**Background**

Freestyle pilots fly camera quadcopters hard and crash them often. They fit their own motors, boards, camera and battery, and need a bare 5-inch quadcopter frame to put them on. We are a flat-sheet routing shop. There is no money for moulding tools, and no piece may need a second set-up.

**Goals**

- 10,000 frames a year, at a factory cost below €20 each.
- Frame mass at most 160 g. The ready craft weighs 550 to 750 g.
- Each motor pulls 12 N. Its seat may move at most 0.5 mm under that load.
- Payload is 0.35 kg: a battery and an action camera, strapped on top.
- After a crash, the owner puts a broken motor support right in the field with one hand tool and one cheap spare.
- The flight camera tilts from 0 to 40 degrees and does not rattle.

**Constraints**

- Propellers are 127 mm across and must clear each other and the body's sides by 5 mm.
- Motors are up to 28 mm across, with M3 screws on 16 and 19 mm circles and a 7 mm clear hole for the shaft clip. Motor and propeller weigh 38 g.
- Main boards mount on 30.5 x 30.5 mm, M3. Small boards mount on 20 x 20 mm, M2 at the front and M3 elsewhere. The boards need 27 mm of clear height.
- The camera is 28 mm wide, with M2 side screws: a pivot, and a second screw 6 mm below it or 9 mm behind it.
- Antennas leave at the tail. Motor wires need places for ties.
- The assembled frame ships in a carton 250 x 200 x 50 mm inside.
- It lands in wet grass.

**Design reasoning**

## What the loads are

Four motors at 12 N give 48 N. On the lightest craft, 0.55 kg, that is 87 m/s², so the 0.35 kg payload presses on its seat with at most 31 N. These loads are small. Stiffness and mass will set the arms, and crashes will decide how they are held.

## Where the rotors go

The discs must miss each other lengthwise and miss the body crosswise. The body is 38 mm wide, because its standoffs stand on the 30.5 mm board lines with 3.75 mm of plate outside their axes.

I put the motors 179 mm apart across and 137 mm apart along, a diagonal of 226 mm. Propeller tips then clear each other by 10 mm. They clear the body's sides by 179/2 - 127/2 - 19 = 7 mm.

## The main choices

| Choice | Taken | Alternative | Why it loses |
|---|---|---|---|
| Rotor layout | wide X | square X, same diagonal | motors 160 mm apart; blades reach 16 mm from the centre line, inside the 19 mm half width |
| Arms | four separate | one plate with arms | one break costs the whole plate, and the arms lie 36° off the fibres |
| Arm root | clamped between bottom plate and brace | screwed under the bottom plate only | saves about 13 g, but leaves one friction face in place of two |
| Sheet | carbon/epoxy | aluminium 7075 | plates 1.8 times as heavy; frame over 220 g |
| | | glass/epoxy, about 20 GPa | the motor seat moves about 0.9 mm |
| Standoffs | 30 mm | 25 or 35 mm | 25 is under the 27 mm needed; 35 makes the frame 51.7 mm high |

## An arm that bends little and comes off alone

The motor is 70.5 mm beyond the outer root screw. With 60 GPa sheet, 4 mm thick and 14.2 mm wide at the shank, the bend is 12 × 70.5³ / (3 × 60,000 × 75.7) = 0.31 mm. Some give in the clamp may bring it to 0.36 mm. A 3 mm arm would bend 0.73 mm. Arms 5 mm thick would add about 12 g in all and bring the frame to about 165 g, over the limit.

The weakest section is at the outer screw, 18.8 mm wide less a 3.1 mm hole. Stress there is 12 × 70.5 / 42 = 20 MPa, against 600 MPa for the sheet. By the same sum, which leaves out the notch effect of the hole, the arm breaks at about 357 N on the pad.

Two M3 screws 21 mm apart hold each root. Under thrust the inner one takes 12 × 70.5 / 21 = 40 N, against a preload of about 0.4 / (0.2 × 0.003) = 670 N. The 3.1 mm holes also set the arm's direction, within 0.27° or 0.4 mm at the motor.

## Screws that do two jobs

The four inner root screws stand on the 30.5 mm board pattern. They are 14 mm long, pass through 10 mm of plates, and end 3.6 mm proud of their nuts as studs for the board spacers. The outer ones are 10 mm long and end level with the bottom plate's inner face.

The nuts are knurled and pressed in from the inner face, so tightening pulls their flanges home. Their shanks are 2.8 mm long in a 3 mm plate, so the arm is clamped on carbon and not on steel.

## A box for the boards, a seat for the battery

Top and bottom plates are joined by eight standoffs. The middle rows are 56.5 mm apart, leaving 51.5 mm between standoff faces for the boards.

The top plate is 2 mm thick. Beside its windows and strap slots at least 17.2 mm of width is solid. Under 31 N at mid-span the stress is 31 × 56.5 / 4 / 11.5 = 38 MPa.

Motor wires are tied at four slots in the bottom plate's flanks. Antennas leave through the tail notches, with tie slots beside them.

## Holding the camera without screws to the frame

Two upright plates stand 28.5 mm apart. Tabs enter the bottom and top plates, and the shoulders are trapped between them. This saves brackets and screws. The shoulders are 30.04 mm high against 30 mm standoffs, so the top screws pinch them. Curved slots around the pivot set the tilt.

## Pieces and how they are made

At 10,000 a year without moulds, every plate is routed from bought sheet with the warp along its length. Each is finished from one face, so all lead-ins are on that face. Inside corners are at least 0.8 mm in radius, for a 1.5 mm cutter, and square tabs therefore need relief holes.

| Piece | Count | Material | Process |
|---|---|---|---|
| Bottom plate, 3 mm | 1 | 3K twill carbon/epoxy | routed |
| Top plate, 2 mm | 1 | same | routed |
| Brace, 3 mm | 1 | same | routed |
| Arm, 4 mm | 4 | same | routed |
| Camera plate, 2 mm | 2 | same | routed |
| Standoff M3, 5 x 30 mm | 8 | aluminium 6061-T6, anodised | bought |
| Press nut M3 | 8 | stainless steel 303 | bought |
| Button screw M3x10 / M3x14 | 20 / 4 | stainless steel | bought |
| Battery pad, 3 mm | 1 | neoprene sheet, self-adhesive | bought, cut to size |
| Insulation, loose in the kit | 1 set | 0.25 mm polycarbonate sheet and wire sleeves | bought, cut by the owner |

The cost aim decides the hardware: all of it is stock, with one standoff and only two screw lengths.

## Building it and changing an arm

1. Press the nuts into the bottom plate, then screw on the standoffs.
2. Lay on the arms and the brace. A 2.9 mm flat key through the slots in line holds each arm until its screws are in.
3. Drive the eight root screws to 0.4 N m with threadlocker.
4. Turn the frame over, stand the camera plates in their slots, lower the top plate over their tabs and drive its eight screws.
5. Stick the battery pad on the top plate, between the screws.

To change an arm, the owner takes out two screws with a 2 mm hex key. The other six hold the brace.

## Check against the brief

The model that follows doesn't have the insulation, whose shape depends on the owner's boards and wires. It lies loose in every kit, and no frame is sold without it.

| Target | Verdict |
|---|---|
| 160 g | 152.5 g so far, with 7.4 g for the pad; the insulation is still to be weighed, and may add 7.5 g |
| Seat moves at most 0.5 mm at 12 N | to be tested: the arm alone bends 0.31 mm, 0.36 mm with a yielding clamp, and the flex of the two plates that hold its root comes on top; 0.14 mm is left for that flex, which must be worked out before release |
| Payload 0.35 kg | met: 38 MPa in the top plate, against 600 MPa for the sheet |
| Propellers clear by 5 mm | met: 10 mm and 7 mm, less up to 0.8 mm for play in the arms |
| Clear height 27 mm | met in the middle and rear: 30 mm; missed at the front, where the level camera's lower screw is 14.3 - 6 = 8.3 mm above the plate and its housing hangs lower still. Question to the buyer: will a board that fits under the housing do there? |
| Carton 250 x 200 x 50 mm | met: 223 x 181 x 46.65 mm with the 3 mm pad, which may be at most 50 - 46.65 + 3 = 6.35 mm thick |
| Tilt 0 to 40° | the slots allow it on the rear pivot: 48° with the screw below, 44° with it behind; the front pivot starts at 13°. Whether the housing clears both plates as it turns must be worked out from its height and depth |
| Motor, board and camera mounts, antenna exit, wire ties | met: M3 slots for 16 to 19 mm circles round a 7 mm bore, holes on 30.5 and 20 mm squares, 28.5 mm between the camera plates, a 7.2 mm tail notch and four wire ties; but a board on the front pattern lies under the camera: room for both to be tested |
| Field repair | met if the motor's own four screws take the same 2 mm key and the board's spacer can be refitted with it: one arm, two root screws; the arm's price is still to be worked out |
| No rattle | missed at the worst tolerance: 30.05 mm standoffs leave the 30.04 mm shoulders 0.01 mm loose; match the pieces by gauge or raise the shoulders, then test |
| Wet grass | to be tested: blackened screws may rust, the more so against carbon, so all 24 are stainless; whether they then seize in the stainless nuts or corrode the aluminium standoffs is part of the test |
| 10,000 a year, no moulds, one set-up | met in the shape of every plate; machine hours to be tested |
| €20 | not costed, and no release until it is; served by stock hardware, one-sided routing and tabs in place of brackets |

Weak spots, of which I accept only the slip after side knocks:

- **Crashes.** An arm stores about 357² / (2 × 39,000) = 1.6 J before it breaks. That is a 0.75 kg craft falling 0.2 m onto one pad, so hard crashes will cost arms. Question to the buyer: is that enough, or must the arms be stronger?
- **Side knocks.** With friction of 0.2 on two faces, the clamp slips at about 60 N at the motor, until the holes bear and stop it within 0.4 mm of its place.
- **Ringing.** A 38 g motor on 39 N/mm rings near 160 Hz, or 9,600 rpm. Motors will pass through that speed; the shaking that reaches boards and camera must be measured, and their mounts damped if it is too much.
- **Camera pinch.** Standoffs vary by 0.05 mm, more than the 0.04 mm pinch, so standoffs and camera plates must be gauged against each other.
- **Screw heads.** They stand 1.65 mm proud under the battery: in a crash they could dent its cells and start a fire. So the battery lies on a pad of 80 x 22 x 3 mm, glued to the top plate but leaving its screws and strap slots free. It stands 1.35 mm above the heads; whether that thickness keeps the cells off them in a crash has to be tested.
- **Shared screws.** Changing an arm frees one corner of the main board. If its spacer can't be refitted with the hex key alone, the board needs screws of its own, and the arms' screws must move off its pattern.
- **Conduction.** Carbon conducts, so the owner must insulate all live parts. A wire chafed through on a cut edge can short the battery and start a fire, so the kit brings a 0.25 mm polycarbonate sheet, which the owner cuts to go under the boards, and sleeves for the wires.

design.py (build123d, millimetres) builds the pieces and their assembly, and ends with product, the parts list, where each made piece names the folder of its shop programs. Its other words: bodies: what moves as one, the first standing still; joins: how the copies of a body hold; order: each copy with the way it comes from, and how far; carries: the load of its use; yearly: how many are made in a year; spec: the ratings, loads, sizes and flows of such a product; tools: tool points with their payload.

FILE: design.py
"""5-inch FPV quadcopter frame: nine routed carbon plates, with eight standoffs, eight press nuts, 24 screws and a battery pad that are bought.

It lies on its back, on the battery pad: x across, y toward the tail, z from the pad to the brace.
The kit is sold bare. Motors, boards, camera and battery are the owner's, and the frame has their seats.
"""
import math

from build123d import *


# All plates are cut from bought carbon sheet, with the warp along each plate's length. In it, an arm bends about 0.3 mm under
# full thrust, rings at 150 to 170 Hz with its motor, and breaks at 350 N on the pad (100 N gives 170 MPa at the outer screw).
SHEET = "3K twill carbon/epoxy sheet, 0/90, matt, in bending E 60 GPa and 600 MPa at least"
SHOP_GRADE = "phenolic laminate"
TOP_T, BOTTOM_T, ARM_T, BRACE_T, CAMERA_T = 2, 3, 4, 3, 2
CORNER_R = 0.8  # inside corners, for a 1.5 mm cutter
M3_HOLE = 3.2  # 0.2 of play on the screws
M2_HOLE = 2.2
LEAD_IN = 0.3  # chamfer where a screw or tab enters, on one face of a plate only

# Standard faces
STACK = 30.5  # flight controller pattern 30.5 x 30.5, M3
SMALL_STACK = 20  # small board pattern 20 x 20
MOTOR_CIRCLES = (16, 19)  # 22xx and 23xx motor bases: M3 on 16 x 16 and 16 x 19
MOTOR_BORE = 7  # clears the clip on the motor's shaft

# Layout
ARM_ANGLE = 35.7  # from the cross axis
ROOT_PITCH = 21  # inner to outer arm screw
ARM_REACH = 91.5  # inner arm screw to motor axis
ROOT_SLOT = (10, 3)  # between the two screws, in bottom plate, arm and brace
BODY_W = 38
POST_X = STACK / 2
NOSE_ROW, MID_ROW, TAIL_ROW = -70, 28.25, 70.5
POST_ROWS = (NOSE_ROW, -MID_ROW, MID_ROW, TAIL_ROW)
CAMERA_Y = (NOSE_ROW - MID_ROW) / 2

# Standoff, a stock round spacer M3 x 30
POST_D, POST_L = 5, 30
THREAD_D, THREAD_PITCH = 3, 0.5
POST_THREAD_L, POST_DRILL_L, DRILL_POINT = 9.5, 11.5, 118  # blind from both ends
POST_EDGE = 0.2

# Press nut M3
NUT_FLANGE_D, NUT_FLANGE_T = 7, 0.4
NUT_HOLE = 4.5  # for the knurl
NUT_KNURL_D = 4.6  # a straight knurl that bites into the laminate, drawn plain over its crests
NUT_SHANK_L = 2.8  # ends inside the bottom plate, so that the arm is clamped on carbon and not on the nut

# Button head screws, ISO 7380 M3
SHORT_SCREW_L, LONG_SCREW_L = 10, 14  # the long ones stand proud of their nuts, as studs for the boards' spacers
HEAD_D, HEAD_H, HEAD_RIM, HEAD_TOP_D, HEAD_DOME_R = 5.7, 1.65, 0.3, 2.8, 3.2
SOCKET_AF, SOCKET_DEPTH, SCREW_TIP = 2, 1.2, 0.35

# Battery pad, between the top plate's screws and strap slots; it stands higher than the screw heads
PAD_W, PAD_L, PAD_T, PAD_R = 22, 80, 3, 3

# Arm, along x from its inner screw; corners are (x, y, radius)
ROOT_END = (-4.5, 3.3, 4)  # the inner end clears the 20 mm pattern and the standoff's screw head
ROOT_HOLE = 3.1  # a close fit: its two screws locate and clock the arm within 0.3 degrees
ROOT_NECK = (9, 7.4, 20)
ROOT_BELLY = (ROOT_PITCH, 9.6, 15)
SHANK_W = 14.2
SHANK_START, SHANK_START_R = 41, 150
SHANK_END, SHANK_END_R = 73.9, 22
SHOULDER_L, SHOULDER_R = 15.8, 3.5
PRONG_ANGLE, PRONG_W, PRONG_REACH, PRONG_R = 45, 13.7, 21.8, 4
PRONG_ROOT_R = 3.5
PRONG_FORK_R = 1.1  # a little rounder, for a 2 mm cutter

# Brace
LEG_W = 14.6
BRACE_END_R, BRACE_SIDE_R = 33, 17.3
BRACE_HOLE = 4  # the small board's screws pass through here, between the arm roots

# Lattice, one quarter about its middle: kites on the centre line (tip y, half width, its y, crown y, crown radius) and triangles beside them
KITES = ((1.6, 4.6, 9.1, 10.2, 3), (17.8, 5.5, 27.1, 28.4, 3), (36.9, 4.2, 43.5, 44.9, 7))
TRIANGLES = (((8.4, 12.5), (8, 23.3), (2.4, 14)), ((7.6, 30.3), (5.9, 40.3), (0.8, 32)))
MID_TRIANGLE = ((8.4, -7.2), (8.4, 7.2), (3.9, 0))
TOP_LATTICE_Y = 6.2

# Tail of both long plates
TAIL_Y = 74.1
TAIL_CORNER_R = 3.7
TAIL_WAVE = ((13, TAIL_Y, 4), (10.7, 72.8, 1.2))
TAIL_HORN = (74.9, 2.4)  # y of the corner beside the notch, radius
TAIL_NOTCH_W, TAIL_NOTCH_R = 7.2, 3.5
ANTENNA_TIE, ANTENNA_TIE_AT, ANTENNA_TIE_ANGLE = (4, 1.8), (8.2, 71.5), -18

# Top plate; slots along y are (x, from y, to y, width)
TOP_NOTCH_Y = 68
TOP_SLOTS = ((POST_X, -15.6, 23.5, 2), (POST_X, 32.3, 63, 2), (5, 52.4, 65.1, 2.8))
HORN_R, HORN_W = BODY_W / 2 - POST_X, 7.4  # round ends beside the camera cut-out
CUTOUT_CROWN = (0, -50.1, 30)
CUTOUT_CORNER = (9.4, -51.4, 3)

# Bottom plate
EAR_W = 14.2
FLANK_R, EAR_ROOT_R = 26.5, 6.5
BOTTOM_NOTCH_Y = 61.5
NOSE_CORNER, NOSE_TIP, NOSE_NOTCH_Y = (BODY_W / 2, -73.4, 4), (5.2, -75.1, 0.5), -72.6
BOTTOM_SLOTS = ((POST_X, 41.6, 63.9, 2), (4.6, 51.5, 59.8, 2), (6.1, -66.5, -57.1, 3), (0, -66.5, -54.6, 3))
FLANK_TIE, FLANK_TIE_AT, FLANK_TIE_ANGLE = (4.3, 2), (24.1, 10.4), 55
BAY_Y = 47.1  # middles of the 20 mm patterns in the front bay (M2) and the rear bay (M3, as in the middle bay)

# Camera plate: x forward from its middle, y from the bottom plate
CAMERA_L = 36
CAMERA_NIP = 0.04  # the top plate's screws pinch the shoulders by this much, so that the camera can't rattle
CAMERA_H = POST_L + CAMERA_NIP  # over the shoulders
TOP_TAB_L, TOP_TAB_PITCH, BOTTOM_TAB_L = 5.3, 20.8, 10
TAB_PLAY = 0.1  # along and across each slot
RELIEF_D, RELIEF_INSET = 1.2, 0.2  # drilled at the corners of the tab slots
TAB_ROOT_D = 2 * CORNER_R  # takes the cutter's radius out of the tabs' roots, so that the shoulders seat
SCALLOP_R, SCALLOP_DEPTH = 17, 3.8
TOP_TAB_GAP = TOP_TAB_PITCH - TOP_TAB_L
CAMERA_NOTCH = ((TOP_TAB_GAP / 2, 29, 6), (6.6, 19.2, 3), (0, 22.7, 8), (-TOP_TAB_GAP / 2, 23.1, 4))
FOOT_NOTCH_X, FOOT_NOTCH_W, FOOT_NOTCH_H, FOOT_NOTCH_R = 12.5, 5.2, 3, 2
CAMERA_WINDOW = ((-5.4, 2.3), (5.6, 2.3), (4.2, 6.1), (-5.4, 4.2))
PIVOT_X, PIVOT_Y = (-2.1, 4.9), 14.3  # M2 pivots of a 28 mm camera
TILT_SLOTS = ((0, 6, 105, 142), (0, 9, 138, 224), (0, 6, 269, 318), (1, 6, 283, 318))  # pivot, radius, from and to angle

# Heights of the layers
TOP_Z = PAD_T
POST_Z = TOP_Z + TOP_T
BOTTOM_Z = POST_Z + POST_L
ARM_Z = BOTTOM_Z + BOTTOM_T
BRACE_Z = ARM_Z + ARM_T
CLAMP_Z = BRACE_Z + BRACE_T

SIDES = (1, -1)
QUARTERS = ((1, 1), (-1, 1), (-1, -1), (1, -1))


def polar(length, angle, origin=(0, 0)):
    return origin[0] + length * math.cos(math.radians(angle)), origin[1] + length * math.sin(math.radians(angle))


def on_arms(along):
    """The four places on the arms' centre lines that lie so far out from the inner screws, x pointing outward."""
    x, y = polar(along, ARM_ANGLE, (STACK / 2, STACK / 2))
    turns = (ARM_ANGLE, 180 - ARM_ANGLE, 180 + ARM_ANGLE, -ARM_ANGLE)
    return [Location((sx * x, sy * y), turn) for (sx, sy), turn in zip(QUARTERS, turns)]


def small_stack(y):
    return [(sx * SMALL_STACK / 2, y + sy * SMALL_STACK / 2) for sx, sy in QUARTERS]


POSTS = [(side * POST_X, y) for y in POST_ROWS for side in SIDES]
ROOT_HOLES = [(0, 0), (ROOT_PITCH, 0)]
INNER_SCREWS = [(at.position.X, at.position.Y) for at in on_arms(0)]
OUTER_SCREWS = [(at.position.X, at.position.Y) for at in on_arms(ROOT_PITCH)]
TOP_TABS = [(side * POST_X, CAMERA_Y + end * TOP_TAB_PITCH / 2) for side in SIDES for end in SIDES]
BOTTOM_TABS = [(side * POST_X, CAMERA_Y) for side in SIDES]
TAB_SLOT_W = CAMERA_T + TAB_PLAY
TAB_ROOTS = [(side * x, y) for side in SIDES for x, y in ((BOTTOM_TAB_L / 2, 0), ((TOP_TAB_PITCH + TOP_TAB_L) / 2, CAMERA_H))]


def slot_reliefs(tabs, tab_length):
    reach = (tab_length + TAB_PLAY) / 2 - RELIEF_INSET
    return [(x + sx * TAB_SLOT_W / 2, y + sy * reach) for x, y in tabs for sx, sy in QUARTERS]


def round_off(sketch, corners):
    """Fillets the corners (x, y, radius) of the sketch that is being built."""
    for x, y, radius in corners:
        if radius:
            fillet(sketch.vertices().sort_by_distance((x, y, 0))[0], radius)


def rounded(corners):
    """A face through corners (x, y, radius)."""
    with BuildSketch() as face:
        with BuildLine():
            Polyline(*[corner[:2] for corner in corners], close=True)
        make_face()
        round_off(face, corners)
    return face.sketch


def window(points):
    return rounded([(x, y, CORNER_R) for x, y in points])


def both_sides(half):
    """The corners of a right half, and those of its mirror image."""
    return [*half, *[(-x, y, radius) for x, y, radius in reversed(half) if x]]


def kite(tip, half_width, y, crown, crown_r):
    return rounded(both_sides([(0, tip, CORNER_R), (half_width, y, CORNER_R), (0, crown, crown_r)]))


def lattice():
    """Sixteen windows about the origin."""
    with BuildSketch() as windows:
        for sizes in KITES:
            add(kite(*sizes))
        for points in (*TRIANGLES, MID_TRIANGLE):
            add(window(points))
        for points in TRIANGLES:
            add(window([(-x, y) for x, y in points]))
        add(windows.sketch, rotation=180)
    return windows.sketch


def long_plate(nose, notch_y):
    """The strip of the top or bottom plate: the given nose, and the tail with its antenna notch."""
    tail = [(BODY_W / 2, TAIL_Y, TAIL_CORNER_R), *TAIL_WAVE, (TAIL_NOTCH_W / 2, *TAIL_HORN), (TAIL_NOTCH_W / 2, notch_y, TAIL_NOTCH_R)]
    with BuildSketch() as strip:
        add(rounded(both_sides(nose + tail)))
        for side in SIDES:
            with Locations((side * ANTENNA_TIE_AT[0], ANTENNA_TIE_AT[1])):
                SlotOverall(*ANTENNA_TIE, rotation=side * ANTENNA_TIE_ANGLE, mode=Mode.SUBTRACT)
    return strip.sketch


def strap_slots(slots):
    with BuildSketch() as cut:
        for x, start, end, width in slots:
            with Locations(*[(at, (start + end) / 2) for at in {x, -x}]):
                SlotOverall(end - start, width, rotation=90)
    return cut.sketch


def tab_slots(tabs, tab_length):
    with BuildSketch() as cut:
        with Locations(*tabs):
            RectangleRounded(TAB_SLOT_W, tab_length + TAB_PLAY, CORNER_R)
    return cut.sketch


def tab_lead_ins(tabs, tab_length, z):
    """The bevelled mouths of the tab slots, in the upper face at z."""
    with BuildPart() as mouths:
        with BuildSketch(Plane.XY.offset(z)):
            with Locations(*tabs):
                SlotOverall(tab_length + TAB_PLAY + 2 * LEAD_IN, TAB_SLOT_W + 2 * LEAD_IN, rotation=90)
        extrude(amount=-2 * LEAD_IN, taper=45)
    return mouths.part


def cross(width, end_r, side_r):
    """Four round-ended legs along the arms, joined by concave flanks."""
    inside = STACK / 2 / math.cos(math.radians(ARM_ANGLE))
    with BuildSketch() as legs:
        with Locations(*on_arms((ROOT_PITCH - inside) / 2)):
            SlotCenterToCenter(ROOT_PITCH + inside, width)
        round_off(legs, [corner for side in SIDES for corner in ((0, side * width, end_r), (side * width / 2, 0, side_r))])
    return legs.sketch


def clamp_holes(points, d, z):
    """Holes for the arm screws, with a lead-in in the upper face at z."""
    with Locations(*[(x, y, z) for x, y in points]):
        CounterSinkHole(d / 2, d / 2 + LEAD_IN, counter_sink_angle=90)


def top_plate_profile():
    horn_y = NOSE_ROW - HORN_R
    nose = [CUTOUT_CROWN, CUTOUT_CORNER, (BODY_W / 2 - HORN_W, horn_y, HORN_R), (BODY_W / 2, horn_y, HORN_R)]
    with BuildSketch() as profile:
        add(long_plate(nose, TOP_NOTCH_Y))
        with Locations((0, TOP_LATTICE_Y)):
            add(lattice(), mode=Mode.SUBTRACT)
        add(strap_slots(TOP_SLOTS), mode=Mode.SUBTRACT)
        add(tab_slots(TOP_TABS, TOP_TAB_L), mode=Mode.SUBTRACT)
    return profile.sketch


def make_top_plate():
    """z = 0 is the outer face, to which the battery pad is glued."""
    with BuildPart() as plate:
        extrude(top_plate_profile(), TOP_T, dir=(0, 0, 1))
        with Locations(*slot_reliefs(TOP_TABS, TOP_TAB_L)):
            Hole(RELIEF_D / 2)
        with Locations(*POSTS):  # plain: the screws' chamfered tips lead them in
            Hole(M3_HOLE / 2)
        add(tab_lead_ins(TOP_TABS, TOP_TAB_L, TOP_T), mode=Mode.SUBTRACT)
    return plate.part


def ear_root(sx, sy):
    """The web that blends an ear into the edge of the strip."""
    ear = Vector(OUTER_SCREWS[0])
    x = BODY_W / 2 + EAR_ROOT_R
    centre = Vector(x, ear.Y + math.sqrt((EAR_ROOT_R + EAR_W / 2) ** 2 - (ear.X - x) ** 2))
    on_ear = ear + (centre - ear).normalized() * EAR_W / 2
    points = [(sx * x, sy * y) for x, y in ((BODY_W / 2, centre.Y), (POST_X, centre.Y), (POST_X, POST_X), (ear.X, ear.Y), (on_ear.X, on_ear.Y))]
    with BuildSketch() as web:
        with BuildLine():
            Polyline(*points)
            RadiusArc(points[-1], points[0], sx * sy * EAR_ROOT_R)
        make_face()
    return web.sketch


def bottom_plate_profile():
    nose = [(NOSE_TIP[0], NOSE_NOTCH_Y, CORNER_R), NOSE_TIP, NOSE_CORNER]
    with BuildSketch() as profile:
        add(long_plate(nose, BOTTOM_NOTCH_Y))
        add(cross(EAR_W, 0, FLANK_R))
        for sx, sy in QUARTERS:
            add(ear_root(sx, sy))
        add(lattice(), mode=Mode.SUBTRACT)  # as in the top plate
        add(strap_slots(BOTTOM_SLOTS), mode=Mode.SUBTRACT)
        add(tab_slots(BOTTOM_TABS, BOTTOM_TAB_L), mode=Mode.SUBTRACT)
        with Locations(*on_arms(ROOT_PITCH / 2)):
            SlotOverall(*ROOT_SLOT, mode=Mode.SUBTRACT)
        for sx, sy in QUARTERS:
            with Locations((sx * FLANK_TIE_AT[0], sy * FLANK_TIE_AT[1])):
                SlotOverall(*FLANK_TIE, rotation=sx * sy * FLANK_TIE_ANGLE, mode=Mode.SUBTRACT)
    return profile.sketch


def make_bottom_plate():
    """z = 0 is the outer face, on which the arms lie; the nuts' flanges lie on the other."""
    with BuildPart() as plate:
        extrude(bottom_plate_profile(), BOTTOM_T, dir=(0, 0, 1))
        with Locations(*slot_reliefs(BOTTOM_TABS, BOTTOM_TAB_L)):
            Hole(RELIEF_D / 2)
        with Locations(*INNER_SCREWS, *OUTER_SCREWS):
            Hole(NUT_HOLE / 2)
        with Locations(*small_stack(-BAY_Y)):
            Hole(M2_HOLE / 2)
        with Locations(*POSTS, *small_stack(0), *small_stack(BAY_Y)):
            Hole(M3_HOLE / 2)
        add(tab_lead_ins(BOTTOM_TABS, BOTTOM_TAB_L, BOTTOM_T), mode=Mode.SUBTRACT)
    return plate.part


def brace_profile():
    with BuildSketch() as profile:
        add(cross(LEG_W, BRACE_END_R, BRACE_SIDE_R))
        with Locations(*on_arms(ROOT_PITCH / 2)):
            SlotOverall(*ROOT_SLOT, mode=Mode.SUBTRACT)
        with PolarLocations(0, 2):
            add(kite(*KITES[0]), mode=Mode.SUBTRACT)
    return profile.sketch


def make_brace():
    with BuildPart() as brace:
        extrude(brace_profile(), BRACE_T, dir=(0, 0, 1))
        with Locations(*small_stack(0)):
            Hole(BRACE_HOLE / 2)
        clamp_holes(INNER_SCREWS + OUTER_SCREWS, M3_HOLE, BRACE_T)
    return brace.part


def arm_profile():
    def on_pad(along, across, angle):
        return polar(across, angle + 90, polar(along, angle, (ARM_REACH, 0)))

    half = PRONG_W / 2
    edge = [ROOT_END, ROOT_NECK, ROOT_BELLY,
            (SHANK_START, SHANK_W / 2, SHANK_START_R), (SHANK_END, SHANK_W / 2, SHANK_END_R),
            (*on_pad(SHOULDER_L, -half, PRONG_ANGLE + 90), SHOULDER_R), (*on_pad(half, half, PRONG_ANGLE), PRONG_ROOT_R)]
    fork = (*on_pad(half, -half, PRONG_ANGLE), PRONG_FORK_R)
    tips = [on_pad(math.sqrt(PRONG_REACH**2 - half**2), side * half, PRONG_ANGLE) for side in SIDES]
    with BuildSketch() as profile:
        with BuildLine():
            Polyline((ROOT_END[0], 0), *[corner[:2] for corner in edge], tips[0])
            RadiusArc(*tips, PRONG_REACH)
            Line(tips[1], fork[:2])
            mirror(about=Plane.XZ)
        make_face()
        corners = [*edge, *[(*point, PRONG_R) for point in tips]]
        round_off(profile, [fork, *[(x, side * y, radius) for x, y, radius in corners for side in SIDES]])
        with Locations((ROOT_PITCH / 2, 0)):
            SlotOverall(*ROOT_SLOT, mode=Mode.SUBTRACT)  # in line with those of brace and bottom plate
        with Locations((ARM_REACH, 0)):
            Circle(MOTOR_BORE / 2, mode=Mode.SUBTRACT)
            with PolarLocations(sum(MOTOR_CIRCLES) / 4, 4, start_angle=PRONG_ANGLE):
                SlotCenterToCenter((MOTOR_CIRCLES[1] - MOTOR_CIRCLES[0]) / 2, M3_HOLE, mode=Mode.SUBTRACT)
    return profile.sketch


def make_arm():
    with BuildPart() as arm:
        extrude(arm_profile(), ARM_T, dir=(0, 0, 1))
        clamp_holes(ROOT_HOLES, ROOT_HOLE, ARM_T)
    return arm.part


def camera_plate_profile():
    end, foot, top = CAMERA_L / 2, BOTTOM_TAB_L / 2, POST_L + TOP_T
    inner, outer = TOP_TAB_GAP / 2, TOP_TAB_GAP / 2 + TOP_TAB_L
    near, far = FOOT_NOTCH_X - FOOT_NOTCH_W / 2, FOOT_NOTCH_X + FOOT_NOTCH_W / 2
    front = [(foot, -BOTTOM_T, 0), (foot, 0, CORNER_R), (near, 0, CORNER_R), (near, FOOT_NOTCH_H, FOOT_NOTCH_R),
             (far, FOOT_NOTCH_H, FOOT_NOTCH_R), (far, 0, CORNER_R), (end, 0, CORNER_R), (end, CAMERA_H, CORNER_R),
             (outer, CAMERA_H, CORNER_R), (outer, top, 0), (inner, top, 0)]
    rear = [(-x, y, radius) for x, y, radius in reversed(front)]
    with BuildSketch() as profile:
        add(rounded([*front, *CAMERA_NOTCH, *rear]))
        tips = [v for v in profile.vertices() if v.Y > top - 0.01 or v.Y < 0.01 - BOTTOM_T]
        chamfer(tips, LEAD_IN)
        with Locations(*[(side * (end + SCALLOP_R - SCALLOP_DEPTH), POST_L / 2) for side in SIDES]):
            Circle(SCALLOP_R, mode=Mode.SUBTRACT)
        add(window(CAMERA_WINDOW), mode=Mode.SUBTRACT)
        for pivot, radius, start, stop in TILT_SLOTS:
            with BuildLine(mode=Mode.PRIVATE) as path:
                CenterArc((PIVOT_X[pivot], PIVOT_Y), radius, start, stop - start)
            SlotArc(path.edge(), M2_HOLE, mode=Mode.SUBTRACT)
    return profile.sketch


def make_camera_plate():
    with BuildPart() as plate:
        extrude(camera_plate_profile(), CAMERA_T, dir=(0, 0, 1))
        with Locations(*TAB_ROOTS):
            Hole(TAB_ROOT_D / 2)
        with Locations(*[(x, PIVOT_Y) for x in PIVOT_X]):
            Hole(M2_HOLE / 2)
    return plate.part


def make_standoff():
    major, core = THREAD_D / 2, (THREAD_D - THREAD_PITCH) / 2
    point = core / math.tan(math.radians(DRILL_POINT / 2))
    end = [(0, POST_DRILL_L + point), (core, POST_DRILL_L), (core, POST_THREAD_L), (major, POST_THREAD_L), (major, LEAD_IN),
           (major + LEAD_IN, 0), (POST_D / 2 - POST_EDGE, 0), (POST_D / 2, POST_EDGE)]
    with BuildPart() as standoff:
        with BuildSketch(Plane.XZ):
            Polygon(*end, *[(r, POST_L - z) for r, z in reversed(end)], align=None)
        revolve(axis=Axis.Z)
    return standoff.part


def make_press_nut():
    """The flange bears at z = 0, and the knurled shank points to +z."""
    bore, shank = THREAD_D / 2, NUT_KNURL_D / 2
    with BuildPart() as nut:
        with BuildSketch(Plane.XZ):
            Polygon((bore, -NUT_FLANGE_T), (NUT_FLANGE_D / 2, -NUT_FLANGE_T), (NUT_FLANGE_D / 2, 0), (shank, 0),
                    (shank, NUT_SHANK_L - LEAD_IN), (shank - LEAD_IN, NUT_SHANK_L), (bore + LEAD_IN, NUT_SHANK_L),
                    (bore, NUT_SHANK_L - LEAD_IN), align=None)
        revolve(axis=Axis.Z)
    return nut.part


def button_screw(length):
    shank, rim, crown = THREAD_D / 2, (HEAD_D / 2, HEAD_RIM), (HEAD_TOP_D / 2, HEAD_H)
    with BuildPart() as screw:
        with BuildSketch(Plane.XZ):
            with BuildLine():
                Polyline(crown, (0, HEAD_H), (0, -length), (shank - SCREW_TIP, -length), (shank, SCREW_TIP - length), (shank, 0), (HEAD_D / 2, 0), rim)
                RadiusArc(crown, rim, HEAD_DOME_R)
            make_face()
        revolve(axis=Axis.Z)
        with BuildSketch(Plane.XY.offset(HEAD_H)):
            RegularPolygon(SOCKET_AF / 2, 6, major_radius=False)
        extrude(amount=-SOCKET_DEPTH, mode=Mode.SUBTRACT)
    return screw.part


def make_short_screw():
    return button_screw(SHORT_SCREW_L)


def make_long_screw():
    return button_screw(LONG_SCREW_L)


def make_battery_pad():
    """The battery lies on z = 0, and the other face is glued to the top plate."""
    with BuildPart() as pad:
        with BuildSketch():
            RectangleRounded(PAD_W, PAD_L, PAD_R)
        extrude(amount=PAD_T)
    return pad.part


if __name__ == "__main__":
    arm, camera_plate, standoff = make_arm(), make_camera_plate(), make_standoff()
    press_nut, short_screw, long_screw = make_press_nut(), make_short_screw(), make_long_screw()
    camera_places = [Plane((x - CAMERA_T / 2, y, BOTTOM_Z), x_dir=(0, -1, 0), z_dir=(1, 0, 0)).location for x, y in BOTTOM_TABS]
    assembly = Compound(children=[
        Location((0, 0, ARM_Z), (0, 180, 0)) * make_bottom_plate(),  # Bottom plate-1
        Location((0, 0, TOP_Z)) * make_top_plate(),  # Top plate-1
        Location((0, 0, BRACE_Z)) * make_brace(),  # Brace-1
        *[Location((0, 0, ARM_Z)) * place * arm for place in on_arms(0)],  # Arm
        *[place * camera_plate for place in camera_places],  # Camera plate
        *[Location((x, y, POST_Z)) * standoff for x, y in POSTS],  # Standoff
        *[Location((x, y, BOTTOM_Z)) * press_nut for x, y in INNER_SCREWS + OUTER_SCREWS],  # Press nut
        *[Location((x, y, ARM_Z)) * short_screw for x, y in POSTS],  # Short screw
        *[Location((x, y, TOP_Z), (180, 0, 0)) * short_screw for x, y in POSTS],  # Short screw
        *[Location((x, y, CLAMP_Z)) * short_screw for x, y in OUTER_SCREWS],  # Short screw
        *[Location((x, y, CLAMP_Z)) * long_screw for x, y in INNER_SCREWS],  # Long screw
        Location((0, TOP_LATTICE_Y, 0)) * make_battery_pad(),  # Battery pad-1
    ])


def copies(name, first, last):
    return [f"{name}-{n}" for n in range(first, last + 1)]


def m3_thread(start, end):
    return {"male": False, "d": THREAD_D, "pitch": THREAD_PITCH, "from": [0, 0, start], "to": [0, 0, end]}


CARBON = {"stock": SHEET, "material": SHOP_GRADE, "finish": "#48494b plastic"}
UP, DOWN = [0, 0, 1], [0, 0, -1]
MOTOR_SEATS = [[at.position.X, at.position.Y, ARM_Z] for at in on_arms(ARM_REACH)]
THRUST = 12
PAYLOAD_KG = 0.35

product = {
    "name": "5-inch FPV quadcopter frame",
    "yearly": 10000,
    "pieces": {
        "Bottom plate": {"folder": "bottom_plate", **CARBON},
        "Top plate": {"folder": "top_plate", **CARBON},
        "Brace": {"folder": "brace", **CARBON},
        "Arm": {"folder": "arm", **CARBON},
        "Camera plate": {"folder": "camera_plate", **CARBON},
        "Standoff": {"bought": f"round spacer M3 x {POST_L}, {POST_D} mm across, female-female, length within 0.05",
                     "material": "aluminium 6061-T6", "finish": "black anodised", "grams": 1.2,
                     "threads": [m3_thread(0, POST_THREAD_L), m3_thread(POST_L, POST_L - POST_THREAD_L)]},
        "Press nut": {"bought": "knurled press nut M3 for carbon plate, 7 mm flange", "material": "stainless steel 303",
                      "finish": "stainless steel", "grams": 0.3, "threads": [m3_thread(NUT_SHANK_L, -NUT_FLANGE_T)]},
        "Short screw": {"bought": f"ISO7380 M3x{SHORT_SCREW_L}", "finish": "stainless steel"},
        "Long screw": {"bought": f"ISO7380 M3x{LONG_SCREW_L}", "finish": "stainless steel"},
        "Battery pad": {"bought": f"solid neoprene sheet {PAD_T} mm, self-adhesive, cut to {PAD_L} x {PAD_W}",
                        "material": "neoprene rubber", "finish": "#2b2c2e plastic", "grams": 7.4},
    },
    # One rigid body: the kit has no joint, drive, board or cable of its own.
    "bodies": {"frame": ["Bottom plate-1"]},
    "joins": [*[[nut, "Bottom plate-1", "press"] for nut in copies("Press nut", 1, 8)],
              ["Battery pad-1", "Top plate-1", "glue"]],
    # Every screw is set in medium threadlocker and tightened to 0.4 N m; only the threads are listed
    # A gripper holds each standoff until its screw is in. The root slots of bottom plate, arm and brace lie in line, so a
    # 2.9 mm flat key through them keeps each arm in place until its two screws are in, and is then drawn out.
    "order": [
        {"put": ["Bottom plate-1"]},
        {"put": copies("Press nut", 1, 8), "from": DOWN, "travel": 10},
        {"put": copies("Standoff", 1, 8), "from": DOWN, "travel": 10},
        {"put": copies("Short screw", 1, 8), "from": UP, "travel": 15},
        {"put": copies("Arm", 1, 4), "from": UP, "travel": 10},
        {"put": ["Brace-1"], "from": UP, "travel": 10},
        {"put": copies("Long screw", 1, 4), "from": UP, "travel": 20},
        {"put": copies("Short screw", 17, 20), "from": UP, "travel": 15},
        {"put": copies("Camera plate", 1, 2), "from": DOWN, "travel": 40},
        {"put": ["Top plate-1"], "from": DOWN, "travel": 10},
        {"put": copies("Short screw", 9, 16), "from": DOWN, "travel": 15},
        {"put": ["Battery pad-1"], "from": DOWN, "travel": 10},
    ],
    "tools": [{"on": "Battery pad-1", "at": [0, TOP_LATTICE_Y, 0], "payload_kg": PAYLOAD_KG}],
    "carries": [{"on": ["Brace-1"], "newtons": 4 * THRUST}],
    "spec": {
        "grams": 152.5,
        "size": [223, 181, 47],
        "mates": [["Bottom plate-1", f"holes {STACK}"], ["Bottom plate-1", f"holes {SMALL_STACK}"],
                  *[["Arm-1", f"PCD {circle}"] for circle in MOTOR_CIRCLES]],
        "loads": [{"on": name, "newtons": THRUST, "way": DOWN, "at": seat} for name, seat in zip(copies("Arm", 1, 4), MOTOR_SEATS)],
    },
}
